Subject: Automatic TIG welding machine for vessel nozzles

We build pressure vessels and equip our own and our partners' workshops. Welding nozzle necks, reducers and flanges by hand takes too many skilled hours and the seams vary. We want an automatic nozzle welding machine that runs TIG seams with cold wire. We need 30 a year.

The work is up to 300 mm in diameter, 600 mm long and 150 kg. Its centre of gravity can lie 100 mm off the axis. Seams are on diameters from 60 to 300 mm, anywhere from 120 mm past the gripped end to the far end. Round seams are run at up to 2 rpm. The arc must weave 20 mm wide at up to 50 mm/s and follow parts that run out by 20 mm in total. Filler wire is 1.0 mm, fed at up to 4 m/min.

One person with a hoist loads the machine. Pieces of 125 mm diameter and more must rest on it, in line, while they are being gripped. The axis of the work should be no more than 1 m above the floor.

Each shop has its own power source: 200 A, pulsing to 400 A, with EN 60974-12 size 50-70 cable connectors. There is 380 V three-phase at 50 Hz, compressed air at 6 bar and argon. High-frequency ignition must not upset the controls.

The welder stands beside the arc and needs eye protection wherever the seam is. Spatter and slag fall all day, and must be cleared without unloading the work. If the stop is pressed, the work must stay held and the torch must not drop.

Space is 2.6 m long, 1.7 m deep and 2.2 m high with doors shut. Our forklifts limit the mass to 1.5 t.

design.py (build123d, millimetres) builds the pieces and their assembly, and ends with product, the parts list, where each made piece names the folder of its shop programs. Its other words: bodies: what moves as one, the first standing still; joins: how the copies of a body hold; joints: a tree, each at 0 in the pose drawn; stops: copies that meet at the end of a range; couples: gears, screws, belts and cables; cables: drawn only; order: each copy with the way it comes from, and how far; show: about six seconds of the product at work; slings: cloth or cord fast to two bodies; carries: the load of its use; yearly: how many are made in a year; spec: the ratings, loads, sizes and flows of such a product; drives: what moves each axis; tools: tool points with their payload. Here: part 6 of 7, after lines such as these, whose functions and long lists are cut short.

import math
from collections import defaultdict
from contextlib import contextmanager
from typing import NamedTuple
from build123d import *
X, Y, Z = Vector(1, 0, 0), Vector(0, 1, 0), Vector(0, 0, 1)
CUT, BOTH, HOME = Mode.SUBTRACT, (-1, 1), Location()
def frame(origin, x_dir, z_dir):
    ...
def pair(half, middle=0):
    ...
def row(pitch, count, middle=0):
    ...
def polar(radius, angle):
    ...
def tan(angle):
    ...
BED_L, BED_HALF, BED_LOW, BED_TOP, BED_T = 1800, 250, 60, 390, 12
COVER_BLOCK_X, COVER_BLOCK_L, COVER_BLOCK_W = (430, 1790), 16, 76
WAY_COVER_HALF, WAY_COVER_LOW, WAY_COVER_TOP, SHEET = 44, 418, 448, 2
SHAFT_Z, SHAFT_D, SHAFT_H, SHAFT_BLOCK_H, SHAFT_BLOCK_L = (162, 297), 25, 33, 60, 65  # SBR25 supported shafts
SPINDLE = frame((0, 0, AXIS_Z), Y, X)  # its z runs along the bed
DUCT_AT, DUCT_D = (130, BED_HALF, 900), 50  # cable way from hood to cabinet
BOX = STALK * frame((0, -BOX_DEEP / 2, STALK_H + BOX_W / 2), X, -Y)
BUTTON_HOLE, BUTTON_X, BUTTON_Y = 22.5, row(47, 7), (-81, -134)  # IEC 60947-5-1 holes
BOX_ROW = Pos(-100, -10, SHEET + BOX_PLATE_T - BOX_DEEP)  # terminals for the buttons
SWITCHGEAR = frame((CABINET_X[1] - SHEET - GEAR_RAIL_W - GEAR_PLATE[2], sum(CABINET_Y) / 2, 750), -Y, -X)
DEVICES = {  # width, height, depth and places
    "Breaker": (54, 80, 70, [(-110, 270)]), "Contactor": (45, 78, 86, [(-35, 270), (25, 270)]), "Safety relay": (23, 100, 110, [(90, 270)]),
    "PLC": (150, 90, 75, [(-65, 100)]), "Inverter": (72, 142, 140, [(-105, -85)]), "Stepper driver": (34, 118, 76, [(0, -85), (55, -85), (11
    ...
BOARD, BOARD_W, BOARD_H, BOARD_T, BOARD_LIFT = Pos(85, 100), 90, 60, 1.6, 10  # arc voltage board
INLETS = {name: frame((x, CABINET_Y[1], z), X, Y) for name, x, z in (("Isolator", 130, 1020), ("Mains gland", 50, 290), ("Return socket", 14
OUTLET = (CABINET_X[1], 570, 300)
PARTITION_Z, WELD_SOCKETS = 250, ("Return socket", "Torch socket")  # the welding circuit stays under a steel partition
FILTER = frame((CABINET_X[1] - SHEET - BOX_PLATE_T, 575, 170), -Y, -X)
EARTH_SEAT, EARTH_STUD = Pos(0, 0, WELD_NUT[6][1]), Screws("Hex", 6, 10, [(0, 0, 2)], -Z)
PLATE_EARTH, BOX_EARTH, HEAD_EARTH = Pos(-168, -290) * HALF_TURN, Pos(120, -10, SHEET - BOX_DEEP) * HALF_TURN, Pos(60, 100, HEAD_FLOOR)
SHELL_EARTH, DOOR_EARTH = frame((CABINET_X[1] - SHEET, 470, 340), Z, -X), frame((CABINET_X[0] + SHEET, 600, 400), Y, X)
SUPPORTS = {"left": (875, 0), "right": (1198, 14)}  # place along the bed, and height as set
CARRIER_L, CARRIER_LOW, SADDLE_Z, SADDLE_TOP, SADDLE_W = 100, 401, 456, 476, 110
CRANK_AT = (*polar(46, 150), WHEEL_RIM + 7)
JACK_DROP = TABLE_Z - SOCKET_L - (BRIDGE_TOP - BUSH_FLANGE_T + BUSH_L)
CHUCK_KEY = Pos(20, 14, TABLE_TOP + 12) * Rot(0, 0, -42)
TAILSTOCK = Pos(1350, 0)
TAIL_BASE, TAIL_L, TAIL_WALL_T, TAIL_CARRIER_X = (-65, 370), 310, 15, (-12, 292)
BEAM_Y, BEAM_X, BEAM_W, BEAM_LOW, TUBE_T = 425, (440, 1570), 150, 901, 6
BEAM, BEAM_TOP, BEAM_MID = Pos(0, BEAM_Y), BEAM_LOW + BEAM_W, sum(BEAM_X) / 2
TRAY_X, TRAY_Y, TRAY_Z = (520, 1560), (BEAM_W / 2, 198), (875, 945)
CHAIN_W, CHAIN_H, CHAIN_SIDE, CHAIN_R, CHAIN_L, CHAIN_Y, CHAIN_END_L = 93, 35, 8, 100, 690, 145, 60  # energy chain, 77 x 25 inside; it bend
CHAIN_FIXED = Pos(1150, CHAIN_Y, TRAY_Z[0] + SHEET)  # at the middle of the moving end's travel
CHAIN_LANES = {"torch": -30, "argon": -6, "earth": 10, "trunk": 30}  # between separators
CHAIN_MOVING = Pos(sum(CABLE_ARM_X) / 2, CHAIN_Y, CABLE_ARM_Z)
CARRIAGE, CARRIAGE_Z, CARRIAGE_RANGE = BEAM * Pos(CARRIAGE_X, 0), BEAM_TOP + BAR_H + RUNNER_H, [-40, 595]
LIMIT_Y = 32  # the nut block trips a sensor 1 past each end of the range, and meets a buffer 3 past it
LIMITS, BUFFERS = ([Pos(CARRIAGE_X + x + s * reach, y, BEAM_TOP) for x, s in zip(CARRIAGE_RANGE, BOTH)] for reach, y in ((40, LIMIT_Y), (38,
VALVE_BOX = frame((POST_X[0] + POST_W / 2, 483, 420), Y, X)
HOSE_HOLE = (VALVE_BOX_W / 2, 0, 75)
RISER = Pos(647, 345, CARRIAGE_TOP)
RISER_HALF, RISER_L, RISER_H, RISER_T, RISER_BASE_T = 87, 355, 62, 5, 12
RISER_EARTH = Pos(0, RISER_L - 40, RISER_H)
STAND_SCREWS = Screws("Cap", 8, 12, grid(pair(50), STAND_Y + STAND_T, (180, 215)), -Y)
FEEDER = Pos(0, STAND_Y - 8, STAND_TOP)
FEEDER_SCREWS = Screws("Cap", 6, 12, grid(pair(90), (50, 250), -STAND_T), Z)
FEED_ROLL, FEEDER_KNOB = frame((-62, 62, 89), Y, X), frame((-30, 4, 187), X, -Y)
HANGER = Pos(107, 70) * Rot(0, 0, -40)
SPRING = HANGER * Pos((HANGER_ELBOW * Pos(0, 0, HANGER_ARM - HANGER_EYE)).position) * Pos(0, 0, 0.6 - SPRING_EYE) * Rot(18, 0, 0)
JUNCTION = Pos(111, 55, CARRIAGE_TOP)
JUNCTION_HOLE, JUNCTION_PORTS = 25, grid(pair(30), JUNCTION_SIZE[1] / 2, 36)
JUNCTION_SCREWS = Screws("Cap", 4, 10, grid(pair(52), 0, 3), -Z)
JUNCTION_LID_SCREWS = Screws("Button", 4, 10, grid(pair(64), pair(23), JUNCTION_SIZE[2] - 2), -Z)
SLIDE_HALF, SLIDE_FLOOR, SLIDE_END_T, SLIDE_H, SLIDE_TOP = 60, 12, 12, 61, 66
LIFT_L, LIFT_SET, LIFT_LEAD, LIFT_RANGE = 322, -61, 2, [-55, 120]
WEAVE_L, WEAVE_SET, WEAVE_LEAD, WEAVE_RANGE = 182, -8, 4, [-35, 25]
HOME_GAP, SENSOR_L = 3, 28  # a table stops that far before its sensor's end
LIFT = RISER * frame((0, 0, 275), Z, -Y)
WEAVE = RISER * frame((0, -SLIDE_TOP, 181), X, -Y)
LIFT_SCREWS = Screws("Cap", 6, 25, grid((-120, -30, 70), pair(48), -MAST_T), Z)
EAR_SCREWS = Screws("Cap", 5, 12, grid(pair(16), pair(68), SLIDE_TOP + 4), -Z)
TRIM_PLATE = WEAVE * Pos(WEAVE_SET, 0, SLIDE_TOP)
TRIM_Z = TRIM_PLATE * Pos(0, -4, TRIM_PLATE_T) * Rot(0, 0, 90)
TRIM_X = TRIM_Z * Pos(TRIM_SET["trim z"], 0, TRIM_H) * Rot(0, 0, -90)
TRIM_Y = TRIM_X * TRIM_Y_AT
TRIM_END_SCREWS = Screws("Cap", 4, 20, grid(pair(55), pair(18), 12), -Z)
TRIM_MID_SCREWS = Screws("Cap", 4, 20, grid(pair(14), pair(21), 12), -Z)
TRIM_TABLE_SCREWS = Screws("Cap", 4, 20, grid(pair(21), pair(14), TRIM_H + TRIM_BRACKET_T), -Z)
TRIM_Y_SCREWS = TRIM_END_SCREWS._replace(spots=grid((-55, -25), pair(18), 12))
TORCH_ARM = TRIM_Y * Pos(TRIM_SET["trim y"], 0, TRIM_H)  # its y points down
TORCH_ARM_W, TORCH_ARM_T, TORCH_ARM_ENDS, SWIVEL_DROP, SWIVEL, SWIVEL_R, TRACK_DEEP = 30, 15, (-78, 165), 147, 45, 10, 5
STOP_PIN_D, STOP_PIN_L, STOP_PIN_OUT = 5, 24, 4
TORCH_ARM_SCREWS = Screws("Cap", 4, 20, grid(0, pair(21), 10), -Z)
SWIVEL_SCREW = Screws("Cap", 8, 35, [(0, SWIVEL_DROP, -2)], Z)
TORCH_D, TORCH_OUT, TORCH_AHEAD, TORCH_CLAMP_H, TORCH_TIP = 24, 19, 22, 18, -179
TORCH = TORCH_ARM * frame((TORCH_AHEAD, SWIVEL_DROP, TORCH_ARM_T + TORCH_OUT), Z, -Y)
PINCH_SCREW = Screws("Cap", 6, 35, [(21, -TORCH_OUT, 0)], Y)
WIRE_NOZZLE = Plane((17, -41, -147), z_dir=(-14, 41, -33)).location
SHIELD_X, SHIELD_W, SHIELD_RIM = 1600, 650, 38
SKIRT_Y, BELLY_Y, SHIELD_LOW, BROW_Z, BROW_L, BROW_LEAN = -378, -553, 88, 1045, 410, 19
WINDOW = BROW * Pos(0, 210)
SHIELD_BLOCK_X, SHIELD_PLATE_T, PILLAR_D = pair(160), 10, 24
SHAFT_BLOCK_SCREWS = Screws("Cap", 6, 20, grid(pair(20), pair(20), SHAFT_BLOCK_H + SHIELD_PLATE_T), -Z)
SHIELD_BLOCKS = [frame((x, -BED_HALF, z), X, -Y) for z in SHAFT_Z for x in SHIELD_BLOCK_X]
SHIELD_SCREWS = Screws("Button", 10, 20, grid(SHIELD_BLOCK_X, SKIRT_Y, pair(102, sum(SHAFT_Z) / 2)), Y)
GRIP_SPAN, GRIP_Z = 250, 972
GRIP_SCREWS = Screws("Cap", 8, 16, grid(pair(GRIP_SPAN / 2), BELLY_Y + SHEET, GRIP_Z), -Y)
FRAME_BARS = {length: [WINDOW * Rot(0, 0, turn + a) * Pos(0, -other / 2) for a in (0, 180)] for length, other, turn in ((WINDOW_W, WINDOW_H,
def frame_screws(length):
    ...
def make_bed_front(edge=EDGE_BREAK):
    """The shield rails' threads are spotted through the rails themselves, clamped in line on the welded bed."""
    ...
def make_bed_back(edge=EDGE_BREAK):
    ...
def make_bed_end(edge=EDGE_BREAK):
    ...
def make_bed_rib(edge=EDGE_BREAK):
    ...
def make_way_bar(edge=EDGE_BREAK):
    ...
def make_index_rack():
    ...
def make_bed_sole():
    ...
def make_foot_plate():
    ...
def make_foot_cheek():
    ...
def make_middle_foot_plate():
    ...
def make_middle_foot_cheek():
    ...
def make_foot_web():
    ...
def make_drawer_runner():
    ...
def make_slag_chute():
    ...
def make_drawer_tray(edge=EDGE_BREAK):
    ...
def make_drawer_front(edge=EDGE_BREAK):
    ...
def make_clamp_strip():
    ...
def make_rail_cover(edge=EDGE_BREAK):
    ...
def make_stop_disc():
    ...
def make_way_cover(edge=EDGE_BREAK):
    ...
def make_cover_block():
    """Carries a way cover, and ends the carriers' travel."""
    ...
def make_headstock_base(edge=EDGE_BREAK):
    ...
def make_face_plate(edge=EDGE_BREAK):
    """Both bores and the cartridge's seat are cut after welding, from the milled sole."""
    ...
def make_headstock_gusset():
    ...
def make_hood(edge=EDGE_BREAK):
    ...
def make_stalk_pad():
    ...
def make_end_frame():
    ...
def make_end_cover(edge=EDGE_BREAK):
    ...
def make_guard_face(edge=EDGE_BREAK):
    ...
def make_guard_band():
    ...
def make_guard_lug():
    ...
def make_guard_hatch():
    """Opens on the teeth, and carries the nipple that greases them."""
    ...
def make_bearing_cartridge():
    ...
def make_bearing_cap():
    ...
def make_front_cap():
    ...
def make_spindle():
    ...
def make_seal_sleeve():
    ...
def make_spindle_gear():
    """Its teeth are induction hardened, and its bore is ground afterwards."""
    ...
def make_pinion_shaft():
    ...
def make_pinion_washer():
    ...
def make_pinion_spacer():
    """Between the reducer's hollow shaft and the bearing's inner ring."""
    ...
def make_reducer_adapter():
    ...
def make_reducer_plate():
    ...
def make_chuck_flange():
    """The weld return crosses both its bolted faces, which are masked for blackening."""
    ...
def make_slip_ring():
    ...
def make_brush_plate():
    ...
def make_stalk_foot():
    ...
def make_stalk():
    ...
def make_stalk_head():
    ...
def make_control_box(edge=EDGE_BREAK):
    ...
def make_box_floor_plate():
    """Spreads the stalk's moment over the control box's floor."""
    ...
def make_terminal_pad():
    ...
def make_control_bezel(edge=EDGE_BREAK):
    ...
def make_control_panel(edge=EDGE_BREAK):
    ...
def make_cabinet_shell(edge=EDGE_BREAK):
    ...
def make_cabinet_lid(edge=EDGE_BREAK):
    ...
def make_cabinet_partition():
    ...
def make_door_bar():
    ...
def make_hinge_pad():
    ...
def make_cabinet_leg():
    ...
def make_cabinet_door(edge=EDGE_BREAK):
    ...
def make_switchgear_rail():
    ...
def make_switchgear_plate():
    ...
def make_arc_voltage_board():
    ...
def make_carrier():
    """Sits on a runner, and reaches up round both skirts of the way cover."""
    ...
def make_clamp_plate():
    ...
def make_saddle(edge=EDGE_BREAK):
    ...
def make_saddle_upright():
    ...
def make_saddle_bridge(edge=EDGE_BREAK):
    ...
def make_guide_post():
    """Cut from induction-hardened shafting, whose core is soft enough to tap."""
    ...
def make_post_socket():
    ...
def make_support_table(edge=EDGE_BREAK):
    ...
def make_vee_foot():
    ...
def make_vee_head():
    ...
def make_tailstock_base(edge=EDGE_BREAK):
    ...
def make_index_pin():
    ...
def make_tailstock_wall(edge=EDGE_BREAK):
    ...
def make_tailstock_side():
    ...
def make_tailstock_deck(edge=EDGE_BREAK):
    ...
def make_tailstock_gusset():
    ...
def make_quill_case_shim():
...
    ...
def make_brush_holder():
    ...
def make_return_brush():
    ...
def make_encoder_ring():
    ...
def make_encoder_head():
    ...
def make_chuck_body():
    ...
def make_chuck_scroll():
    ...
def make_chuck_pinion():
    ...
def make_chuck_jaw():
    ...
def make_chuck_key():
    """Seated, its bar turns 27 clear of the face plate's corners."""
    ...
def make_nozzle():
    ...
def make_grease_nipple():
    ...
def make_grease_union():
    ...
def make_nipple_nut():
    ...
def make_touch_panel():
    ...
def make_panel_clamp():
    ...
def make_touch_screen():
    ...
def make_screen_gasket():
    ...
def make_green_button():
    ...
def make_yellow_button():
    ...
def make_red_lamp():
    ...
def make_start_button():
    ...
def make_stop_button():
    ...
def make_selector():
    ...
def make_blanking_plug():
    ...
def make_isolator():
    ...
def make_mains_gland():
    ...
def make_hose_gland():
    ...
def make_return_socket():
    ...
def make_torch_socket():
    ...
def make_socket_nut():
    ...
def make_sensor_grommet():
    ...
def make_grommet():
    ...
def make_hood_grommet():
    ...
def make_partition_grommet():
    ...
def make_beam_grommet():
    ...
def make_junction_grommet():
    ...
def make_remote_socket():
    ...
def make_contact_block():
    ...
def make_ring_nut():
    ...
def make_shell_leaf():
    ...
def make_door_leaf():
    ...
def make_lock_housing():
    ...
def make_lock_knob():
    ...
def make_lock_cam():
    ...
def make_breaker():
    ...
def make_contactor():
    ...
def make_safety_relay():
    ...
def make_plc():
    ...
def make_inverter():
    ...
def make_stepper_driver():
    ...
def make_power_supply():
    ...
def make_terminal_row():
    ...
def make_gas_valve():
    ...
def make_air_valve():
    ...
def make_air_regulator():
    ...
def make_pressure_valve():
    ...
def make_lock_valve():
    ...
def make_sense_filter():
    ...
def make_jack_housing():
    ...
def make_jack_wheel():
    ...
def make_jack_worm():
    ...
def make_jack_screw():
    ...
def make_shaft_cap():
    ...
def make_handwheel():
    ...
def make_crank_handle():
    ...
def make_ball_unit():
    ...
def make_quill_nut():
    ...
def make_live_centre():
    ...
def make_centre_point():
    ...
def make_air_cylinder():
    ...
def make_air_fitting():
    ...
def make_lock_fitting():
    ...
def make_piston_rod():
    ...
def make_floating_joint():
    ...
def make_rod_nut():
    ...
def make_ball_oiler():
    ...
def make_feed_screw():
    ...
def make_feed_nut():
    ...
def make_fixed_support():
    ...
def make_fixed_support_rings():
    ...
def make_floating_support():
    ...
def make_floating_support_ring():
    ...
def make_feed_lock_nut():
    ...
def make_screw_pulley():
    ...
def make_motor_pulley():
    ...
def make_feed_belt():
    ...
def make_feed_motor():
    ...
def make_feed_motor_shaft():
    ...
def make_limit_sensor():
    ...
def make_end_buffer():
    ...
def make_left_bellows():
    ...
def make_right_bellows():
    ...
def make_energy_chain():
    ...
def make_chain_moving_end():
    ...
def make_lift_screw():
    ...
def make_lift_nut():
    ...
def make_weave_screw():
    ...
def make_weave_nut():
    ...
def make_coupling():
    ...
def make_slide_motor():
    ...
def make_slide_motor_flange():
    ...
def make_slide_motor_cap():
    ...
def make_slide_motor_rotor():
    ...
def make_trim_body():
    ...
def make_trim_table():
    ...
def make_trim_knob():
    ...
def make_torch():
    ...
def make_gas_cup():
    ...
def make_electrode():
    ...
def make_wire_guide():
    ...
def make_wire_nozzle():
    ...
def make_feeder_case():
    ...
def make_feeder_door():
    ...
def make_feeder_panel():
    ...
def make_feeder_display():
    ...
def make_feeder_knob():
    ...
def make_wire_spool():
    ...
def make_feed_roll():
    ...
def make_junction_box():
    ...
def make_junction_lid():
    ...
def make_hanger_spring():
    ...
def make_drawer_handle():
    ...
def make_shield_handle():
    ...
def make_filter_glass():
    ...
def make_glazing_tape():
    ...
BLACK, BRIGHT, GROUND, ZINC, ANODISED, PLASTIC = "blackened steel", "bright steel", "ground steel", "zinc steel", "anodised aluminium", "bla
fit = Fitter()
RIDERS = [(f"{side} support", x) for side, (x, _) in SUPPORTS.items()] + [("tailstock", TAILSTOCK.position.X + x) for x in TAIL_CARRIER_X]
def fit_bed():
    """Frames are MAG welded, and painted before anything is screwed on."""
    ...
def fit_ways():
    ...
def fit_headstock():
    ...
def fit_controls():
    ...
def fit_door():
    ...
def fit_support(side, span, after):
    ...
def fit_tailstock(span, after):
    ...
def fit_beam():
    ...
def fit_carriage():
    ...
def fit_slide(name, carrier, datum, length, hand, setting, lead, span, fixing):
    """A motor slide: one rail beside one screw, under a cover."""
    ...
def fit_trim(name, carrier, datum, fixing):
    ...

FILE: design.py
def fit_torch():
    fit.on("weave", TRIM_PLATE)
    fit.put("Trim plate")
    fit.screw(EAR_SCREWS.at(Pos(0, 0, -SLIDE_TOP)))
    fit_trim("trim z", "weave", TRIM_Z, TRIM_END_SCREWS)
    fit_trim("trim x", "trim z", TRIM_X, TRIM_MID_SCREWS)
    fit.put("Trim bracket")
    fit.screw(TRIM_TABLE_SCREWS)
    fit_trim("trim y", "trim x", TRIM_Y, TRIM_Y_SCREWS)
    fit.on("trim y", TORCH_ARM)
    arm, = fit.put("Torch arm")
    fit.screw(TORCH_ARM_SCREWS)
    fit.joint("swivel", "hinge", "trim y", Pos(0, SWIVEL_DROP, TORCH_ARM_T), Z, list(pair(SWIVEL)), holds_by=["Torch clamp-1", arm])
    fit.stops += [{"joint": "swivel", "at": a, "between": ["Swivel pin-1", arm]} for a in pair(SWIVEL)]
    fit.on("swivel", TORCH)
    with fit.aside("torch", X):
        clamp = fit.put("Torch clamp")
        fit.put("Swivel pin", frame((-TORCH_OUT - STOP_PIN_OUT, TORCH_AHEAD + SWIVEL_R, 0), Y, X), -X, press=clamp)
        sleeve, = fit.put("Torch sleeve", clamp=clamp)
        torch = fit.unit([("Torch",), ("Gas cup",), ("Electrode",)], Z, 200)[0]
        fit.screw(PINCH_SCREW)
        guide = fit.unit([("Wire guide",), ("Wire nozzle",)], -Z, 120)[0]
        fit.joins += [[torch, sleeve, "clamp"], [guide, torch, "clamp"]]
    fit.on("swivel", TORCH_ARM)
    fit.screw(SWIVEL_SCREW, washer="Spring washer")


def fit_feeder():
    fit.on("carriage", RISER)
    with fit.aside("cable hanger", Z, 20):
        hanger = fit.put("Cable hanger", HANGER)
        fit.put("Nut M12", HANGER * Pos(0, 0, RISER_BASE_T), -Z)
    fit.order.append({"put": [fit.copy("Hanger spring", SPRING)], "turn": {"at": (RISER * SPRING).position, "axis": Plane(SPRING).x_dir, "angle": 80}, "from": -Z, "travel": 60})
    fit.joins.append(["Hanger spring-1", *hanger, "linked"])
    with fit.aside("wire feeder", Z, 150):
        fit.put("Feeder stand")
        fit.on("carriage", RISER * FEEDER)
        fit.unit([("Feeder case",), ("Feeder door",), ("Feeder panel",), ("Feeder display",), ("Feeder knob",), ("Wire spool",), ("Feed roll", FEED_ROLL, "wire feed")])
        fit.screw(FEEDER_SCREWS)
    fit.screw(STAND_SCREWS)
    fit.joint("wire feed", "hinge", "carriage", FEEDER * FEED_ROLL)
    fit.on("carriage", CARRIAGE * JUNCTION)
    fit.put("Junction box")
    fit.screw(JUNCTION_SCREWS)
    fit.put("Junction grommet", [frame(p, X, Y) for p in JUNCTION_PORTS], Y, 15)
    fit.put("Junction lid")
    fit.screw(JUNCTION_LID_SCREWS)


def fit_shield():
    fit.on("shield", Pos(SHIELD_X, 0))
    with fit.aside("shield plate", -Y):
        fit.put("Shield pillar", [frame(Vector(s) + Y * SHEET, X, Y) for s in SHIELD_SCREWS.spots], -Y, weld=fit.put("Shield plate"))
    fit.screw(*[SHAFT_BLOCK_SCREWS.at(p) for p in SHIELD_BLOCKS])
    with fit.aside("shield", -Y):
        skin = fit.put("Shield skin")
        for s in BOTH:
            fit.put("Shield cheek", Pos(s * (SHIELD_W - SHEET) / 2, 0), X * s, weld=skin)  # stitch welded inside, 20 in every 120, so that the skin stays flat
        for piece in ("Glazing tape", "Filter glass"):
            fit.put(piece, WINDOW, Plane(WINDOW).z_dir)
        for piece, (length, places) in zip(("Window rail", "Window stile"), FRAME_BARS.items()):
            fit.put(piece, places, Plane(WINDOW).z_dir)
            fit.screw(*[frame_screws(length).at(p) for p in places])
        fit.put("Shield handle", Pos(0, BELLY_Y, GRIP_Z), -Y)
        fit.screw(GRIP_SCREWS)
    fit.screw(SHIELD_SCREWS)
    reach = SHIELD_BLOCK_X[1] + SHAFT_BLOCK_L / 2
    fit.joint("shield", "slide", "bed", Pos(0, -BED_HALF - SHAFT_H, SHAFT_Z[1]), X, [reach - SHIELD_X, BED_L - SHIELD_X - reach])


LEFT_X, RIGHT_X = (x for x, _ in SUPPORTS.values())
SUPPORT_GAP = RIGHT_X - LEFT_X - (CRANK_AT[2] + 62) - 84  # crank handle to shaft cap
TAIL_GAP = TAILSTOCK.position.X + TAIL_BASE[0] - RIGHT_X - SADDLE_W / 2
LEFTMOST = COVER_BLOCK_X[0] + (COVER_BLOCK_L + CARRIER_L) / 2 - LEFT_X  # the left support's travel to its end block
RIGHTMOST = COVER_BLOCK_X[1] - (COVER_BLOCK_L + CARRIER_L) / 2 - RIDERS[-1][1]  # and the tailstock's
JACKS_DOWN = {f"{side} jack": -JACK_DROP - height for side, (_, height) in SUPPORTS.items()}

fit_bed()
fit_ways()
fit_headstock()
fit_controls()
fit_door()
fit_support("left", [LEFTMOST, RIGHTMOST + TAIL_GAP + SUPPORT_GAP], {**JACKS_DOWN, "tailstock": RIGHTMOST, "right support": RIGHTMOST + TAIL_GAP})
fit_support("right", [LEFTMOST - SUPPORT_GAP, RIGHTMOST + TAIL_GAP], {**JACKS_DOWN, "left support": LEFTMOST, "tailstock": RIGHTMOST})
fit_tailstock([LEFTMOST - SUPPORT_GAP - TAIL_GAP, RIGHTMOST], {**JACKS_DOWN, "left support": LEFTMOST, "right support": LEFTMOST - SUPPORT_GAP})
fit_beam()
fit_carriage()
fit_slide("lift", "carriage", LIFT, LIFT_L, -1, LIFT_SET, LIFT_LEAD, LIFT_RANGE, LIFT_SCREWS)
fit_slide("weave", "lift", WEAVE, WEAVE_L, 1, WEAVE_SET, WEAVE_LEAD, WEAVE_RANGE, EAR_SCREWS.at(WEAVE.inverse() * LIFT * Pos(LIFT_SET, 0)))
fit_torch()
fit_feeder()
fit_shield()
fit.on("spindle")
fit.put("Nozzle", SPINDLE, X, 60, then=[Z * 50, Y * -600])
fit.on("chuck key", Pos(RIGHT_X, 0, SUPPORTS["right"][1]))
fit.put("Chuck key", CHUCK_KEY, travel=5, then=[X * -130, Z * 600])
fit.joint("chuck key", "slide", "right jack", Pos(CHUCK_KEY.position), Vector(-2, -1, 2) / 3, [0, 720], loose=True)  # it only lies on the table, and is picked up


def copies(piece, shape):
    return [place * shape for place in fit.places[piece]]


if __name__ == "__main__":
    assembly = Compound(children=[
        *copies("Bed front", make_bed_front()),  # Bed front
        *copies("Bed back", make_bed_back()),  # Bed back
        *copies("Bed end", make_bed_end()),  # Bed end
        *copies("Bed rib", make_bed_rib()),  # Bed rib
        *copies("Way bar", make_way_bar()),  # Way bar
        *copies("Index rack", make_index_rack()),  # Index rack
        *copies("Bed sole", make_bed_sole()),  # Bed sole
        *copies("Foot plate", make_foot_plate()),  # Foot plate
        *copies("Foot cheek", make_foot_cheek()),  # Foot cheek
        *copies("Middle foot plate", make_middle_foot_plate()),  # Middle foot plate
        *copies("Middle foot cheek", make_middle_foot_cheek()),  # Middle foot cheek
        *copies("Foot web", make_foot_web()),  # Foot web
        *copies("Drawer runner", make_drawer_runner()),  # Drawer runner
        *copies("Slag chute", make_slag_chute()),  # Slag chute
        *copies("Drawer tray", make_drawer_tray()),  # Drawer tray
        *copies("Drawer front", make_drawer_front()),  # Drawer front
        *copies("Clamp strip", make_clamp_strip()),  # Clamp strip
        *copies("Rail cover", make_rail_cover()),  # Rail cover
        *copies("Stop disc", make_stop_disc()),  # Stop disc
        *copies("Way cover", make_way_cover()),  # Way cover
        *copies("Cover block", make_cover_block()),  # Cover block
        *copies("Headstock base", make_headstock_base()),  # Headstock base
        *copies("Face plate", make_face_plate()),  # Face plate
        *copies("Headstock gusset", make_headstock_gusset()),  # Headstock gusset
        *copies("Hood", make_hood()),  # Hood
        *copies("Stalk pad", make_stalk_pad()),  # Stalk pad
        *copies("End frame", make_end_frame()),  # End frame
        *copies("End cover", make_end_cover()),  # End cover
        *copies("Guard face", make_guard_face()),  # Guard face
        *copies("Guard band", make_guard_band()),  # Guard band
        *copies("Guard lug", make_guard_lug()),  # Guard lug
        *copies("Guard hatch", make_guard_hatch()),  # Guard hatch
        *copies("Bearing cartridge", make_bearing_cartridge()),  # Bearing cartridge
        *copies("Bearing cap", make_bearing_cap()),  # Bearing cap
        *copies("Front cap", make_front_cap()),  # Front cap
        *copies("Spindle", make_spindle()),  # Spindle
        *copies("Seal sleeve", make_seal_sleeve()),  # Seal sleeve
        *copies("Spindle gear", make_spindle_gear()),  # Spindle gear
        *copies("Pinion shaft", make_pinion_shaft()),  # Pinion shaft
        *copies("Pinion washer", make_pinion_washer()),  # Pinion washer
        *copies("Pinion spacer", make_pinion_spacer()),  # Pinion spacer
        *copies("Reducer adapter", make_reducer_adapter()),  # Reducer adapter
        *copies("Reducer plate", make_reducer_plate()),  # Reducer plate
        *copies("Chuck flange", make_chuck_flange()),  # Chuck flange
        *copies("Slip ring", make_slip_ring()),  # Slip ring
        *copies("Brush plate", make_brush_plate()),  # Brush plate
        *copies("Stalk foot", make_stalk_foot()),  # Stalk foot
        *copies("Stalk", make_stalk()),  # Stalk
        *copies("Stalk head", make_stalk_head()),  # Stalk head
        *copies("Control box", make_control_box()),  # Control box
        *copies("Box floor plate", make_box_floor_plate()),  # Box floor plate
        *copies("Terminal pad", make_terminal_pad()),  # Terminal pad
        *copies("Control bezel", make_control_bezel()),  # Control bezel
        *copies("Control panel", make_control_panel()),  # Control panel
        *copies("Cabinet shell", make_cabinet_shell()),  # Cabinet shell
        *copies("Cabinet lid", make_cabinet_lid()),  # Cabinet lid
        *copies("Cabinet partition", make_cabinet_partition()),  # Cabinet partition
        *copies("Door bar", make_door_bar()),  # Door bar
        *copies("Hinge pad", make_hinge_pad()),  # Hinge pad
        *copies("Cabinet leg", make_cabinet_leg()),  # Cabinet leg
        *copies("Cabinet door", make_cabinet_door()),  # Cabinet door
        *copies("Switchgear rail", make_switchgear_rail()),  # Switchgear rail
        *copies("Switchgear plate", make_switchgear_plate()),  # Switchgear plate
        *copies("Arc voltage board", make_arc_voltage_board()),  # Arc voltage board
        *copies("Carrier", make_carrier()),  # Carrier
        *copies("Clamp plate", make_clamp_plate()),  # Clamp plate
        *copies("Saddle", make_saddle()),  # Saddle
        *copies("Saddle upright", make_saddle_upright()),  # Saddle upright
        *copies("Saddle bridge", make_saddle_bridge()),  # Saddle bridge
        *copies("Guide post", make_guide_post()),  # Guide post
        *copies("Post socket", make_post_socket()),  # Post socket
        *copies("Support table", make_support_table()),  # Support table
        *copies("Vee foot", make_vee_foot()),  # Vee foot
        *copies("Vee head", make_vee_head()),  # Vee head
        *copies("Tailstock base", make_tailstock_base()),  # Tailstock base
        *copies("Index pin", make_index_pin()),  # Index pin
        *copies("Tailstock wall", make_tailstock_wall()),  # Tailstock wall
        *copies("Tailstock side", make_tailstock_side()),  # Tailstock side
        *copies("Tailstock deck", make_tailstock_deck()),  # Tailstock deck
        *copies("Tailstock gusset", make_tailstock_gusset()),  # Tailstock gusset
        *copies("Quill case shim", make_quill_case_shim()),  # Quill case shim
        *copies("Quill case floor", make_quill_case_floor()),  # Quill case floor
        *copies("Quill case front", make_quill_case_front()),  # Quill case front
        *copies("Quill case back", make_quill_case_back()),  # Quill case back
        *copies("Quill case hood", make_quill_case_hood()),  # Quill case hood
        *copies("Quill bush", make_quill_bush()),  # Quill bush
        *copies("Quill", make_quill()),  # Quill
        *copies("Quill arm", make_quill_arm()),  # Quill arm
        *copies("Stay rod", make_stay_rod()),  # Stay rod
        *copies("Stay guide", make_stay_guide()),  # Stay guide
        *copies("Cylinder tube", make_cylinder_tube()),  # Cylinder tube
        *copies("Cylinder disc", make_cylinder_disc()),  # Cylinder disc
        *copies("Post foot", make_post_foot()),  # Post foot
        *copies("Post strut", make_post_strut()),  # Post strut
        *copies("Post", make_post()),  # Post
        *copies("Post cap", make_post_cap()),  # Post cap
        *copies("Beam pad", make_beam_pad()),  # Beam pad
        *copies("Beam", make_beam()),  # Beam
        *copies("Rail bar", make_rail_bar()),  # Rail bar
        *copies("Seat pad", make_seat_pad()),  # Seat pad
        *copies("Beam end lug", make_beam_end_lug()),  # Beam end lug
        *copies("Beam end", make_beam_end()),  # Beam end
        *copies("Feed motor bracket", make_feed_motor_bracket()),  # Feed motor bracket
        *copies("Nut block", make_nut_block()),  # Nut block
        *copies("Carriage plate", make_carriage_plate()),  # Carriage plate
        *copies("Carriage apron", make_carriage_apron()),  # Carriage apron
        *copies("Cable arm", make_cable_arm()),  # Cable arm
        *copies("Carriage end", make_carriage_end()),  # Carriage end
        *copies("Bellows frame", make_bellows_frame()),  # Bellows frame
        *copies("Cable tray", make_cable_tray()),  # Cable tray
        *copies("Valve box", make_valve_box()),  # Valve box
        *copies("Valve plate", make_valve_plate()),  # Valve plate
        *copies("Valve box lid", make_valve_box_lid()),  # Valve box lid
        *copies("Riser base", make_riser_base()),  # Riser base
        *copies("Riser", make_riser()),  # Riser
        *copies("Mast pad", make_mast_pad()),  # Mast pad
        *copies("Riser front", make_riser_front()),  # Riser front
        *copies("Feeder column", make_feeder_column()),  # Feeder column
        *copies("Feeder cheek", make_feeder_cheek()),  # Feeder cheek
        *copies("Feeder stand", make_feeder_stand()),  # Feeder stand
        *copies("Mast", make_mast()),  # Mast
        *copies("Mast foot", make_mast_foot()),  # Mast foot
        *copies("Mast rib", make_mast_rib()),  # Mast rib
        *copies("Cable hanger", make_cable_hanger()),  # Cable hanger
        *copies("Lift base", make_lift_base()),  # Lift base
        *copies("Weave base", make_weave_base()),  # Weave base
        *copies("Lift cover", make_lift_cover()),  # Lift cover
        *copies("Weave cover", make_weave_cover()),  # Weave cover
        *copies("Slide motor end", make_slide_motor_end()),  # Slide motor end
        *copies("Slide idle end", make_slide_idle_end()),  # Slide idle end

        *copies("Idle bearing cover", make_idle_bearing_cover()),  # Idle bearing cover
        *copies("Slide table", make_slide_table()),  # Slide table
        *copies("Motor bell", make_motor_bell()),  # Motor bell
        *copies("Trim plate", make_trim_plate()),  # Trim plate
        *copies("Trim bracket", make_trim_bracket()),  # Trim bracket
        *copies("Torch arm", make_torch_arm()),  # Torch arm
        *copies("Torch clamp", make_torch_clamp()),  # Torch clamp
        *copies("Torch sleeve", make_torch_sleeve()),  # Torch sleeve
        *copies("Shield skin", make_shield_skin()),  # Shield skin
        *copies("Shield cheek", make_shield_cheek()),  # Shield cheek
        *copies("Shield plate", make_shield_plate()),  # Shield plate
        *copies("Shield pillar", make_shield_pillar()),  # Shield pillar
        *copies("Window rail", make_window_rail()),  # Window rail
        *copies("Window stile", make_window_stile()),  # Window stile
        *copies("Washer M10", make_washer_m10()),  # Washer M10
        *copies("Washer M12", make_washer_m12()),  # Washer M12
        *copies("Heavy washer", make_heavy_washer()),  # Heavy washer
        *copies("Spring washer", make_spring_washer()),  # Spring washer
        *copies("Toothed washer", make_toothed_washer()),  # Toothed washer
        *copies("Earth lug", make_earth_lug()),  # Earth lug
        *copies("Weld nut M4", make_weld_nut_m4()),  # Weld nut M4
        *copies("Weld nut M8", make_weld_nut_m8()),  # Weld nut M8
        *copies("Earth nut", make_earth_nut()),  # Earth nut
        *copies("Levelling foot", make_levelling_foot()),  # Levelling foot
        *copies("Nut M12", make_nut_m12()),  # Nut M12
        *copies("Nut M5", make_nut_m5()),  # Nut M5
        *copies("Journal nut", make_journal_nut()),  # Journal nut
        *copies("Drive dowel", make_drive_dowel()),  # Drive dowel
        *copies("Headstock dowel", make_headstock_dowel()),  # Headstock dowel
        *copies("Case dowel", make_case_dowel()),  # Case dowel
        *copies("Swivel pin", make_swivel_pin()),  # Swivel pin
        *copies("Pinion key", make_pinion_key()),  # Pinion key
        *copies("Head key", make_head_key()),  # Head key
        *copies("Board pillar", make_board_pillar()),  # Board pillar
        *copies("Way rail", make_way_rail()),  # Way rail
        *copies("Way runner", make_way_runner()),  # Way runner
        *copies("Beam rail", make_beam_rail()),  # Beam rail
        *copies("Beam runner", make_beam_runner()),  # Beam runner
        *copies("Lift rail", make_lift_rail()),  # Lift rail
        *copies("Lift runner", make_lift_runner()),  # Lift runner
        *copies("Weave rail", make_weave_rail()),  # Weave rail
        *copies("Weave runner", make_weave_runner()),  # Weave runner
        *copies("Shield rail", make_shield_rail()),  # Shield rail
        *copies("Shield runner", make_shield_runner()),  # Shield runner
        *copies("Ball bush", make_ball_bush()),  # Ball bush
        *copies("Screw bearing inner", make_screw_bearing_inner()),  # Screw bearing inner
        *copies("Screw bearing outer", make_screw_bearing_outer()),  # Screw bearing outer
        *copies("Pinion bearing inner", make_pinion_bearing_inner()),  # Pinion bearing inner
        *copies("Pinion bearing outer", make_pinion_bearing_outer()),  # Pinion bearing outer
        *copies("Bearing cup", make_bearing_cup()),  # Bearing cup
        *copies("Bearing cone", make_bearing_cone()),  # Bearing cone
        *copies("Spindle seal", make_spindle_seal()),  # Spindle seal
        *copies("Spindle nut", make_spindle_nut()),  # Spindle nut
        *copies("Reducer case", make_reducer_case()),  # Reducer case
        *copies("Reducer wheel", make_reducer_wheel()),  # Reducer wheel
        *copies("Reducer worm", make_reducer_worm()),  # Reducer worm
        *copies("Spindle motor", make_spindle_motor()),  # Spindle motor
        *copies("Spindle motor shaft", make_spindle_motor_shaft()),  # Spindle motor shaft
        *copies("Brush holder", make_brush_holder()),  # Brush holder
        *copies("Return brush", make_return_brush()),  # Return brush
        *copies("Encoder ring", make_encoder_ring()),  # Encoder ring
        *copies("Encoder head", make_encoder_head()),  # Encoder head
        *copies("Chuck body", make_chuck_body()),  # Chuck body
        *copies("Chuck scroll", make_chuck_scroll()),  # Chuck scroll
        *copies("Chuck pinion", make_chuck_pinion()),  # Chuck pinion
        *copies("Chuck jaw", make_chuck_jaw()),  # Chuck jaw
        *copies("Chuck key", make_chuck_key()),  # Chuck key
        *copies("Nozzle", make_nozzle()),  # Nozzle
        *copies("Grease nipple", make_grease_nipple()),  # Grease nipple
        *copies("Grease union", make_grease_union()),  # Grease union
        *copies("Nipple nut", make_nipple_nut()),  # Nipple nut
        *copies("Touch panel", make_touch_panel()),  # Touch panel
        *copies("Panel clamp", make_panel_clamp()),  # Panel clamp
        *copies("Touch screen", make_touch_screen()),  # Touch screen
        *copies("Screen gasket", make_screen_gasket()),  # Screen gasket
        *copies("Green button", make_green_button()),  # Green button
        *copies("Yellow button", make_yellow_button()),  # Yellow button
        *copies("Red lamp", make_red_lamp()),  # Red lamp
        *copies("Start button", make_start_button()),  # Start button
        *copies("Stop button", make_stop_button()),  # Stop button
        *copies("Selector", make_selector()),  # Selector
        *copies("Blanking plug", make_blanking_plug()),  # Blanking plug
        *copies("Isolator", make_isolator()),  # Isolator
        *copies("Mains gland", make_mains_gland()),  # Mains gland
        *copies("Hose gland", make_hose_gland()),  # Hose gland
        *copies("Return socket", make_return_socket()),  # Return socket
        *copies("Torch socket", make_torch_socket()),  # Torch socket
        *copies("Socket nut", make_socket_nut()),  # Socket nut
        *copies("Sensor grommet", make_sensor_grommet()),  # Sensor grommet
        *copies("Grommet", make_grommet()),  # Grommet
        *copies("Hood grommet", make_hood_grommet()),  # Hood grommet
        *copies("Partition grommet", make_partition_grommet()),  # Partition grommet
        *copies("Beam grommet", make_beam_grommet()),  # Beam grommet
        *copies("Junction grommet", make_junction_grommet()),  # Junction grommet
        *copies("Remote socket", make_remote_socket()),  # Remote socket
        *copies("Contact block", make_contact_block()),  # Contact block
        *copies("Ring nut", make_ring_nut()),  # Ring nut
        *copies("Shell leaf", make_shell_leaf()),  # Shell leaf
        *copies("Door leaf", make_door_leaf()),  # Door leaf
        *copies("Lock housing", make_lock_housing()),  # Lock housing
        *copies("Lock knob", make_lock_knob()),  # Lock knob
        *copies("Lock cam", make_lock_cam()),  # Lock cam
        *copies("Breaker", make_breaker()),  # Breaker
        *copies("Contactor", make_contactor()),  # Contactor
        *copies("Safety relay", make_safety_relay()),  # Safety relay
        *copies("PLC", make_plc()),  # PLC
        *copies("Inverter", make_inverter()),  # Inverter
        *copies("Stepper driver", make_stepper_driver()),  # Stepper driver
        *copies("Power supply", make_power_supply()),  # Power supply
        *copies("Terminal row", make_terminal_row()),  # Terminal row
        *copies("Gas valve", make_gas_valve()),  # Gas valve
        *copies("Air valve", make_air_valve()),  # Air valve
        *copies("Air regulator", make_air_regulator()),  # Air regulator
        *copies("Pressure valve", make_pressure_valve()),  # Pressure valve
        *copies("Lock valve", make_lock_valve()),  # Lock valve
        *copies("Sense filter", make_sense_filter()),  # Sense filter
        *copies("Jack housing", make_jack_housing()),  # Jack housing
        *copies("Jack wheel", make_jack_wheel()),  # Jack wheel
        *copies("Jack worm", make_jack_worm()),  # Jack worm
        *copies("Jack screw", make_jack_screw()),  # Jack screw
        *copies("Shaft cap", make_shaft_cap()),  # Shaft cap
        *copies("Handwheel", make_handwheel()),  # Handwheel
        *copies("Crank handle", make_crank_handle()),  # Crank handle
        *copies("Ball unit", make_ball_unit()),  # Ball unit
        *copies("Quill nut", make_quill_nut()),  # Quill nut
        *copies("Live centre", make_live_centre()),  # Live centre
        *copies("Centre point", make_centre_point()),  # Centre point
        *copies("Air cylinder", make_air_cylinder()),  # Air cylinder
        *copies("Air fitting", make_air_fitting()),  # Air fitting
        *copies("Lock fitting", make_lock_fitting()),  # Lock fitting
        *copies("Piston rod", make_piston_rod()),  # Piston rod
        *copies("Floating joint", make_floating_joint()),  # Floating joint
        *copies("Rod nut", make_rod_nut()),  # Rod nut
        *copies("Ball oiler", make_ball_oiler()),  # Ball oiler
        *copies("Feed screw", make_feed_screw()),  # Feed screw
        *copies("Feed nut", make_feed_nut()),  # Feed nut
        *copies("Fixed support", make_fixed_support()),  # Fixed support
        *copies("Fixed support rings", make_fixed_support_rings()),  # Fixed support rings
        *copies("Floating support", make_floating_support()),  # Floating support
        *copies("Floating support ring", make_floating_support_ring()),  # Floating support ring
        *copies("Feed lock nut", make_feed_lock_nut()),  # Feed lock nut
        *copies("Screw pulley", make_screw_pulley()),  # Screw pulley
        *copies("Motor pulley", make_motor_pulley()),  # Motor pulley
        *copies("Feed belt", make_feed_belt()),  # Feed belt
        *copies("Feed motor", make_feed_motor()),  # Feed motor
        *copies("Feed motor shaft", make_feed_motor_shaft()),  # Feed motor shaft
        *copies("Limit sensor", make_limit_sensor()),  # Limit sensor
        *copies("End buffer", make_end_buffer()),  # End buffer
        *copies("Left bellows", make_left_bellows()),  # Left bellows
        *copies("Right bellows", make_right_bellows()),  # Right bellows
        *copies("Energy chain", make_energy_chain()),  # Energy chain
        *copies("Chain moving end", make_chain_moving_end()),  # Chain moving end
        *copies("Lift screw", make_lift_screw()),  # Lift screw
        *copies("Lift nut", make_lift_nut()),  # Lift nut
        *copies("Weave screw", make_weave_screw()),  # Weave screw
        *copies("Weave nut", make_weave_nut()),  # Weave nut
        *copies("Coupling", make_coupling()),  # Coupling
        *copies("Slide motor", make_slide_motor()),  # Slide motor
        *copies("Slide motor flange", make_slide_motor_flange()),  # Slide motor flange
        *copies("Slide motor cap", make_slide_motor_cap()),  # Slide motor cap
        *copies("Slide motor rotor", make_slide_motor_rotor()),  # Slide motor rotor
        *copies("Trim body", make_trim_body()),  # Trim body
        *copies("Trim table", make_trim_table()),  # Trim table
        *copies("Trim knob", make_trim_knob()),  # Trim knob
        *copies("Torch", make_torch()),  # Torch
        *copies("Gas cup", make_gas_cup()),  # Gas cup
        *copies("Electrode", make_electrode()),  # Electrode
        *copies("Wire guide", make_wire_guide()),  # Wire guide
        *copies("Wire nozzle", make_wire_nozzle()),  # Wire nozzle
        *copies("Feeder case", make_feeder_case()),  # Feeder case
        *copies("Feeder door", make_feeder_door()),  # Feeder door
        *copies("Feeder panel", make_feeder_panel()),  # Feeder panel
        *copies("Feeder display", make_feeder_display()),  # Feeder display
        *copies("Feeder knob", make_feeder_knob()),  # Feeder knob
        *copies("Wire spool", make_wire_spool()),  # Wire spool
        *copies("Feed roll", make_feed_roll()),  # Feed roll
        *copies("Junction box", make_junction_box()),  # Junction box
        *copies("Junction lid", make_junction_lid()),  # Junction lid
        *copies("Hanger spring", make_hanger_spring()),  # Hanger spring
        *copies("Drawer handle", make_drawer_handle()),  # Drawer handle
        *copies("Shield handle", make_shield_handle()),  # Shield handle
        *copies("Filter glass", make_filter_glass()),  # Filter glass
        *copies("Glazing tape", make_glazing_tape()),  # Glazing tape
        *copies("Button screw M3x6", make_screw("Button", 3, 6)),  # Button screw M3x6
        *copies("Button screw M4x6", make_screw("Button", 4, 6)),  # Button screw M4x6
        *copies("Button screw M4x8", make_screw("Button", 4, 8)),  # Button screw M4x8
        *copies("Button screw M4x10", make_screw("Button", 4, 10)),  # Button screw M4x10
        *copies("Button screw M4x12", make_screw("Button", 4, 12)),  # Button screw M4x12
        *copies("Button screw M4x16", make_screw("Button", 4, 16)),  # Button screw M4x16
        *copies("Button screw M5x6", make_screw("Button", 5, 6)),  # Button screw M5x6
        *copies("Button screw M5x8", make_screw("Button", 5, 8)),  # Button screw M5x8
        *copies("Button screw M5x12", make_screw("Button", 5, 12)),  # Button screw M5x12
        *copies("Button screw M6x12", make_screw("Button", 6, 12)),  # Button screw M6x12
        *copies("Button screw M6x16", make_screw("Button", 6, 16)),  # Button screw M6x16
        *copies("Button screw M8x25", make_screw("Button", 8, 25)),  # Button screw M8x25
        *copies("Button screw M10x20", make_screw("Button", 10, 20)),  # Button screw M10x20
        *copies("Cap screw M3x12", make_screw("Cap", 3, 12)),  # Cap screw M3x12
        *copies("Cap screw M4x10", make_screw("Cap", 4, 10)),  # Cap screw M4x10
        *copies("Cap screw M4x12", make_screw("Cap", 4, 12)),  # Cap screw M4x12
        *copies("Cap screw M4x20", make_screw("Cap", 4, 20)),  # Cap screw M4x20
        *copies("Cap screw M4x35", make_screw("Cap", 4, 35)),  # Cap screw M4x35
        *copies("Cap screw M5x12", make_screw("Cap", 5, 12)),  # Cap screw M5x12
        *copies("Cap screw M5x16", make_screw("Cap", 5, 16)),  # Cap screw M5x16
        *copies("Cap screw M5x20", make_screw("Cap", 5, 20)),  # Cap screw M5x20
        *copies("Cap screw M6x12", make_screw("Cap", 6, 12)),  # Cap screw M6x12
        *copies("Cap screw M6x16", make_screw("Cap", 6, 16)),  # Cap screw M6x16
        *copies("Cap screw M6x20", make_screw("Cap", 6, 20)),  # Cap screw M6x20
        *copies("Cap screw M6x25", make_screw("Cap", 6, 25)),  # Cap screw M6x25
        *copies("Cap screw M6x35", make_screw("Cap", 6, 35)),  # Cap screw M6x35
        *copies("Cap screw M6x50", make_screw("Cap", 6, 50)),  # Cap screw M6x50
        *copies("Cap screw M6x60", make_screw("Cap", 6, 60)),  # Cap screw M6x60
        *copies("Cap screw M8x12", make_screw("Cap", 8, 12)),  # Cap screw M8x12
        *copies("Cap screw M8x16", make_screw("Cap", 8, 16)),  # Cap screw M8x16
        *copies("Cap screw M8x20", make_screw("Cap", 8, 20)),  # Cap screw M8x20
        *copies("Cap screw M8x25", make_screw("Cap", 8, 25)),  # Cap screw M8x25
        *copies("Cap screw M8x30", make_screw("Cap", 8, 30)),  # Cap screw M8x30
        *copies("Cap screw M8x35", make_screw("Cap", 8, 35)),  # Cap screw M8x35
        *copies("Cap screw M8x200", make_screw("Cap", 8, 200)),  # Cap screw M8x200
        *copies("Cap screw M10x16", make_screw("Cap", 10, 16)),  # Cap screw M10x16
        *copies("Cap screw M10x30", make_screw("Cap", 10, 30)),  # Cap screw M10x30
        *copies("Cap screw M10x35", make_screw("Cap", 10, 35)),  # Cap screw M10x35
        *copies("Cap screw M12x30", make_screw("Cap", 12, 30)),  # Cap screw M12x30
        *copies("Cap screw M16x40", make_screw("Cap", 16, 40)),  # Cap screw M16x40
        *copies("Cap screw M16x100", make_screw("Cap", 16, 100)),  # Cap screw M16x100
        *copies("Hex screw M6x10", make_screw("Hex", 6, 10)),  # Hex screw M6x10
        *copies("Hex screw M6x16", make_screw("Hex", 6, 16)),  # Hex screw M6x16
        *copies("Hex screw M12x30", make_screw("Hex", 12, 30)),  # Hex screw M12x30
        *copies("Set screw M4x6", make_screw("Set", 4, 6)),  # Set screw M4x6
        *copies("Set screw M5x8", make_screw("Set", 5, 8)),  # Set screw M5x8
        *copies("Sunk screw M5x12", make_screw("Sunk", 5, 12)),  # Sunk screw M5x12
    ])

# ---------------------------------------------------------------- cables and hoses
RUBBER, FLEX, EARTH, AIR, GAS = "black rubber", "grey plastic", "#9bbf1e plastic", "#2a7fd0 plastic", "#c4172a plastic"


def hung(body, *points):
    return [[body, Vector(p), None] for p in points]


def laid(radius, *points, body="bed"):
    """A run of straights with rounded corners."""
    points = [Vector(p) for p, q in zip(points, [*points[1:], None]) if q is None or (Vector(p) - Vector(q)).length > 0.5]
    ways = [(b - a).normalized() for a, b in zip(points, points[1:])]
    run = [[body, points[0], ways[0]]]
    for a, corner, b, come, go in zip(points, points[1:], points[2:], ways, ways[1:]):
        back = min(radius * tan(come.get_angle(go) / 2), 0.49 * (corner - a).length, 0.49 * (b - corner).length)
        run += [[body, corner - come * back, come], [body, corner + go * back, go]] * (back > 0.5)
    return [*run, [body, points[-1], ways[-1]]]


def cable(d, finish, *runs):
    stations = [station for run in runs for station in run]
    ways = [(b[1] - a[1]).normalized() for a, b in zip(stations, stations[1:])]
    headings = [(a + b).normalized() for a, b in zip([ways[0], *ways], [*ways, ways[-1]])]
    return {"d": d, "finish": finish, "through": [[body, spot, way or heading] for (body, spot, way), heading in zip(stations, headings)]}


def wire(d, finish, *points, body="bed"):
    return cable(d, finish, laid(3.5 * d, *points, body=body))


LANES, SIDE_LANES = (-350, -190, 22, 190, 350), (290, 615)  # between the rows of switchgear, and beside them


def terminal(name, end, shift=0, k=0, depth=0.5):
    """A terminal at the upper (1) or lower (-1) end of a device, and the point in the lane before it."""
    _, height, deep, places = DEVICES[name]
    (u, v), lanes = places[k], LANES[::end]
    return [(SWITCHGEAR * Pos(u + shift, y, depth * deep)).position for y in (v + end * height / 2, next(lane for lane in lanes if (lane - v) * end > 0))]


def header(x, y):
    """A plug on the arc voltage board, and its way to the lane below."""
    return [(SWITCHGEAR * BOARD * Pos(x, v, w)).position for v, w in ((y, BOARD_LIFT + BOARD_T + 10), (y, 55 + y), (LANES[2] - BOARD.position.Y, 55 + y))]


def loom(d, start, end, finish=FLEX):
    """A cable between two terminals in the cabinet."""
    a, b = start[-1], end[-1]
    side = min(SIDE_LANES, key=lambda y: abs(y - a.Y) + abs(y - b.Y))
    return wire(d, finish, *start, *[(p.X, side, p.Z) for p in (a, b) if abs(a.Z - b.Z) > 1], *end[::-1])


def forward(start, x, y, z):
    """From a terminal out before the switchgear, and there to a height and a depth."""
    lane = start[-1]
    return [*start, (x, lane.Y, lane.Z), (x, y, lane.Z), (x, y, z)]


def through_duct(start, x, z):
    return [*forward(start, DUCT_AT[0] + x, 330, DUCT_AT[2] + z), (DUCT_AT[0] + x, 190, DUCT_AT[2] + z)]


def through_outlet(start, y, z, x):
    return [*forward(start, 110, OUTLET[1] + y, OUTLET[2] + z), (x, OUTLET[1] + y, OUTLET[2] + z)]


def lug(stud, run):
    """The last straight of an earth wire, into its lug."""
    return [(stud * EARTH_SEAT * Pos(0, y, 4)).position for y in (run, 20)]


def inlet(name, *depths, x=0, y=0):
    return [(INLETS[name] * Pos(x, y, -depth)).position for depth in depths]


def port(name, end, shift, y, z):
    """From a valve's upper or lower port out through the valve box's grommet."""
    _, height, deep, ((u, v),) = DEVICES[name]
    turn, level = v + end * (height / 2 + 42), HOSE_HOLE[2] + z
    return [(VALVE_BOX * Pos(p)).position for p in ((u + shift, v + end * height / 2, 22), (u + shift, turn, 22), (u + shift, turn, level), (u + shift, y, level), (170 + y, y, level))]


def supply(name, finish, grip):
    """From a valve's lower port through its gland, and down to the floor."""
    _, height, _, ((u, v),) = DEVICES[name]
    inside = [(VALVE_BOX * Pos(u, y, 22)).position for y in (v - height / 2, min(v - height / 2 - 38, grip.position.Y))]
    through = [(VALVE_BOX * grip * Pos(0, 0, z)).position for z in (-60, 70) if grip.position.X + z > u]
    return wire(6, finish, *inside, *through, (through[-1].X, through[-1].Y, 4))


def contacts(column, line, pole, *depths):
    """Points behind a control's upper (1) or lower (-1) terminal."""
    return [(BOX * Pos(BUTTON_X[column], BUTTON_Y[line] + 5 * pole, -depth)).position for depth in depths]


def control_lead(way, column, line, pole):
    """From one way of the control box's terminal row to a control."""
    x, depth = BOX_ROW.position.X + row(8, 12)[way], 92 + 2 * column
    return wire(2, FLEX, *[(BOX * Pos(x, y, -depth)).position for y in (BOX_ROW.position.Y - DEVICES[ROW][1] / 2, BUTTON_Y[line] + 5 * pole)], *contacts(column, line, pole, depth, 46))


def chain_run(lane):
    """Through the energy chain, from its fixed end round the bend to its moving end."""
    fixed, moving = ((end * Pos(CHAIN_END_L / 2, lane, CHAIN_H / 2)).position for end in (BEAM * CHAIN_FIXED, CARRIAGE * CHAIN_MOVING))
    bend = fixed + X * (CHAIN_L - math.pi * CHAIN_R + moving.X - fixed.X) / 2
    return [["bed", fixed, X], ["bed", bend, X], ["carriage", bend + (X + Z) * CHAIN_R, Z], ["carriage", bend + Z * 2 * CHAIN_R, -X], ["carriage", moving, -X]]


def tray_loop(d, lane, fixed, moving):
    """Up to the tray, along it, and through the chain to the carriage."""
    run = chain_run(CHAIN_LANES[lane])
    start, end, low = run[0][1], run[-1][1], TRAY_Z[0] + SHEET + d / 2 + 0.5
    return (laid(3.5 * d, *fixed, (fixed[-1][0], start.Y, low), (start.X - 200, start.Y, low)) + [["bed", start - X * CHAIN_END_L, X]] + run[:-1]
            + laid(3.5 * d, end, (moving[0][0], end.Y, end.Z), *moving, body="carriage"))


def filter_lead(end, shift, run):
    """From a terminal at the sense filter's upper (1) or lower (-1) end."""
    return [(FILTER * Pos(shift, end * (DEVICES["Sense filter"][1] / 2 + v), 26)).position for v in (0, run)]


def home_lead(datum, length, hand):
    """Through the gap between a slide's wall and cover, to its sensor's rear end."""
    sensor = datum * slide_places(length, hand)[2]
    return [(sensor * Pos(x + SENSOR_L / 2, hand * y, z)).position for x, y, z in ((10, 55, 36), (10, 22, 36), (10, 22, 3.5), (10, 0, 3.5), (0, 0, 3.5))]


def tie(body, centre, along, radius):
    """A cable tie round the torch's leads."""
    plane = Plane(centre, z_dir=along)
    return cable(3, PLASTIC, hung(body, *[plane.from_local_coords(polar(radius, a)) for a in range(0, 360, 44)]))


def from_junction(x, z):
    """Out of the junction box, and up beside the feeder's column."""
    return laid(20, (803 + x, 456, 1156 + z), (803 + x, 575, 1156 + z), (748 + x, 600, 1175 + z), (738 + x, 480, 1225 + z), body="carriage")


def lift_loop(x, low):
    """Up the hanger, where it is tied, and down in a free loop that follows the lift."""
    return laid(22, (x, 440, 1300), (x, 440, 1450), (x, 390, 1450), (x, 390, 1380), body="carriage") + hung("carriage", (x + 20, 370, low))


TORCH_TOP, WIRE_ENTRY = (TORCH * Pos(0, 0, 78)).position, [(TORCH * WIRE_NOZZLE * Pos(0, 0, z)).position for z in (-30, -14)]
ROW, LIMIT_LANE = "Terminal row", BEAM_Y + LIMIT_Y
CONTROLS = [(k, 0) for k in range(1, 7)] + [(k, 1) for k in range(5, 0, -1)]  # in the order of their common wire
CABLES = [
    # W1 to W7: mains; W35 and W36: the spindle motor's encoder and fan
    wire(10, RUBBER, (50, 760, 6), *inlet("Mains gland", -110, 130), *inlet("Isolator", 130, 48, x=-7)),
    wire(7, RUBBER, *terminal("Breaker", 1), (137, 530, 1100), *inlet("Isolator", 120, 48, x=7)),
    loom(7, terminal("Breaker", -1, 12), terminal("Contactor", -1, -10), RUBBER),
    loom(7, terminal("Contactor", 1, -10), terminal("Contactor", 1, -10, 1), RUBBER),
    loom(7, terminal("Contactor", -1, -10, 1), terminal("Inverter", 1, -15), RUBBER),
    loom(6, terminal("Breaker", -1, -12), terminal("Power supply", 1, -60), RUBBER),
    wire(8, RUBBER, *through_duct(terminal("Inverter", -1), 14, -6), (80, 190, 740), (80, -20, 700), (80, -20, 485), (135, -20, 485)),
    wire(5, FLEX, *through_duct(terminal("Inverter", -1, -22), -6, -4), (92, 190, 760), (92, -35, 720), (92, -35, 470), (125, -35, 440), (125, -35, 340), (150, 2, 340)),
    wire(4, FLEX, *through_duct(terminal(ROW, 1, -38), -6, -12), (98, 190, 750), (98, -45, 710), (98, -45, 470), (132, -45, 440), (132, -45, 300), (158, -2, 300)),
    # earth: mains, switchgear plate, cabinet, door, headstock, control box, carriage, inverter
    wire(4, EARTH, *forward(terminal(ROW, -1, -40), 50, 580, 290), *inlet("Mains gland", 14)),
    wire(4, EARTH, *terminal(ROW, -1, -48), *lug(SWITCHGEAR * PLATE_EARTH, 60)),
    wire(4, EARTH, *terminal(ROW, -1, -32), *lug(SHELL_EARTH, 100)),
    cable(4, EARTH, laid(14, *forward(terminal(ROW, -1, -24), 60, 600, 600)), hung("bed", (20, 590, 650)), laid(14, *lug(DOOR_EARTH, 80), body="cabinet door")),
    wire(4, EARTH, *through_duct(terminal(ROW, -1, -16), 5, -1), (135, 190, 700), (60, 160, 560), *lug(HEAD_EARTH, 60)),
    wire(4, EARTH, *through_duct(terminal(ROW, -1, -8), 0, 4), (130, 150, 1002), (74, -8, 1002), (74, -8, 1235), *lug(BOX * BOX_EARTH, 145)),
    cable(4, EARTH, tray_loop(4, "earth", through_outlet(terminal(ROW, -1, 32), 11, -12, 345), [(790, 580, 1135), (790, 740, 1198), *lug(RISER * RISER_EARTH, 80)])),
    loom(4, terminal(ROW, 1, -48), terminal("Inverter", -1, 22), EARTH),
    # W8 to W13: 24 V
    loom(5, terminal("Power supply", -1, -50), terminal(ROW, -1, 45)),
    loom(5, terminal(ROW, 1, -30), terminal("PLC", -1, -60)),
    loom(5, terminal(ROW, 1, 45), terminal("Safety relay", -1, 7)),
    loom(5, terminal(ROW, 1, 30), terminal("Contactor", -1, 14, depth=0.3)),
    loom(5, terminal("Contactor", 1, 14, depth=0.3), terminal("Contactor", 1, 14, 1, 0.3)),
    *[loom(5, terminal("Contactor", -1, 14, 1, 0.2 + 0.1 * k), terminal("Stepper driver", 1, -9, k, 0.2 + 0.1 * k)) for k in range(3)],
    loom(4, terminal("Contactor", -1, 14, 1, 0.55), terminal(ROW, 1, 22)),
    loom(4, terminal(ROW, 1, 16), terminal("PLC", -1, -38, depth=0.3)),
    # W14 to W21: signals in the cabinet
    *[loom(4, terminal("Safety relay", 1, 0, 0, 0.52 + 0.08 * k), terminal("Contactor", 1, 3, 1 - k, 0.65)) for k in range(2)],
    loom(4, terminal("Safety relay", -1, -7), terminal("PLC", 1, 60)),
    loom(5, terminal("PLC", -1, 20), terminal("Inverter", 1, 20)),
    *[loom(4, terminal("PLC", -1, 30 + 12 * k), terminal("Stepper driver", 1, 9, k, 0.5 + 0.08 * k)) for k in range(3)],
    loom(4, header(36, -11), terminal("PLC", -1, 68)),
    loom(4, header(36, 11), terminal("PLC", -1, 62, depth=0.62)),
    wire(5, FLEX, *header(-36, 0), (222, 630, 772), (222, 630, 350), (270, 600, 330), *filter_lead(1, -25, 20)[::-1]),
    *[wire(5, "red rubber", *inlet(name, 38, x=5), *inlet(name, 38, x=25), *inlet(name, 38, x=25, y=drop), *filter_lead(-1, shift, 17.5 + drop)[::-1]) for name, shift, drop in zip(WELD_SOCKETS, (30, -20), (46, 36))],
    wire(6, FLEX, *forward(terminal("PLC", -1, -45), 90, 560, 400), *inlet("Remote socket", 90, 14)),
    wire(3, FLEX, *forward(terminal("Safety relay", 1, 7, 0, 0.3), 78, 548, 400), *inlet("Remote socket", 60, 14, x=-6)),
    # W22 to W25: control box and encoder
    wire(6, FLEX, *through_duct(terminal("PLC", 1, 20), 8, 14), (138, 150, 1020), (77, 0, 1020), (77, 0, 1260), (77, 30, 1320), (77, 30, 1400), (77, -26, 1400)),
    wire(8, FLEX, *through_duct(terminal("PLC", 1, 40), -2, 15), (128, 150, 1030), (66, 6, 1030), (66, 6, 1225), (-100, 38, 1225), (-100, 38, 1450), (-55, 38, 1450), (-55, 38, 1402)),
    wire(5, FLEX, *through_duct(terminal("Safety relay", -1, 0, 0, 0.62), -11, 12), (119, 150, 1012), (66, -6, 1012), (66, -6, 1222), (130, 30, 1225), *contacts(6, 1, 0, 90, 46)),
    control_lead(0, *CONTROLS[0], -1),
    *[wire(2, FLEX, *contacts(*a, -1, 46, 66), *contacts(*b, -1, 66, 46)) for a, b in zip(CONTROLS, CONTROLS[1:])],
    *[control_lead(way, *control, 1) for way, control in enumerate(CONTROLS, 1)],
    wire(5, FLEX, *through_duct(terminal("PLC", 1, 0), 15, 5), (145, 150, 965), (50, 120, 972), (50, 12, 972)),
    # W26 to W29: beam and valves
    wire(6, RUBBER, *through_outlet(terminal("Stepper driver", -1), -15, 8, 335), (335, 530, 957), (620, 530, 957), (620, 425, 957), (566, 425, 957)),
    *[wire(3, RUBBER, *through_outlet(terminal("PLC", 1, -20 - 8 * k), -9 + 4 * k, 16, 328), (328, 520, 963), (617.5 + 5 * k, 520, 963), (617.5 + 5 * k, LIMIT_LANE, 963),
           (x + 35 * s, LIMIT_LANE, 1010), (x + 35 * s, LIMIT_LANE, BEAM_TOP + 6), (x + 14 * s, LIMIT_LANE, BEAM_TOP + 4)) for k, (x, s) in enumerate(zip([p.position.X for p in LIMITS], BOTH))],
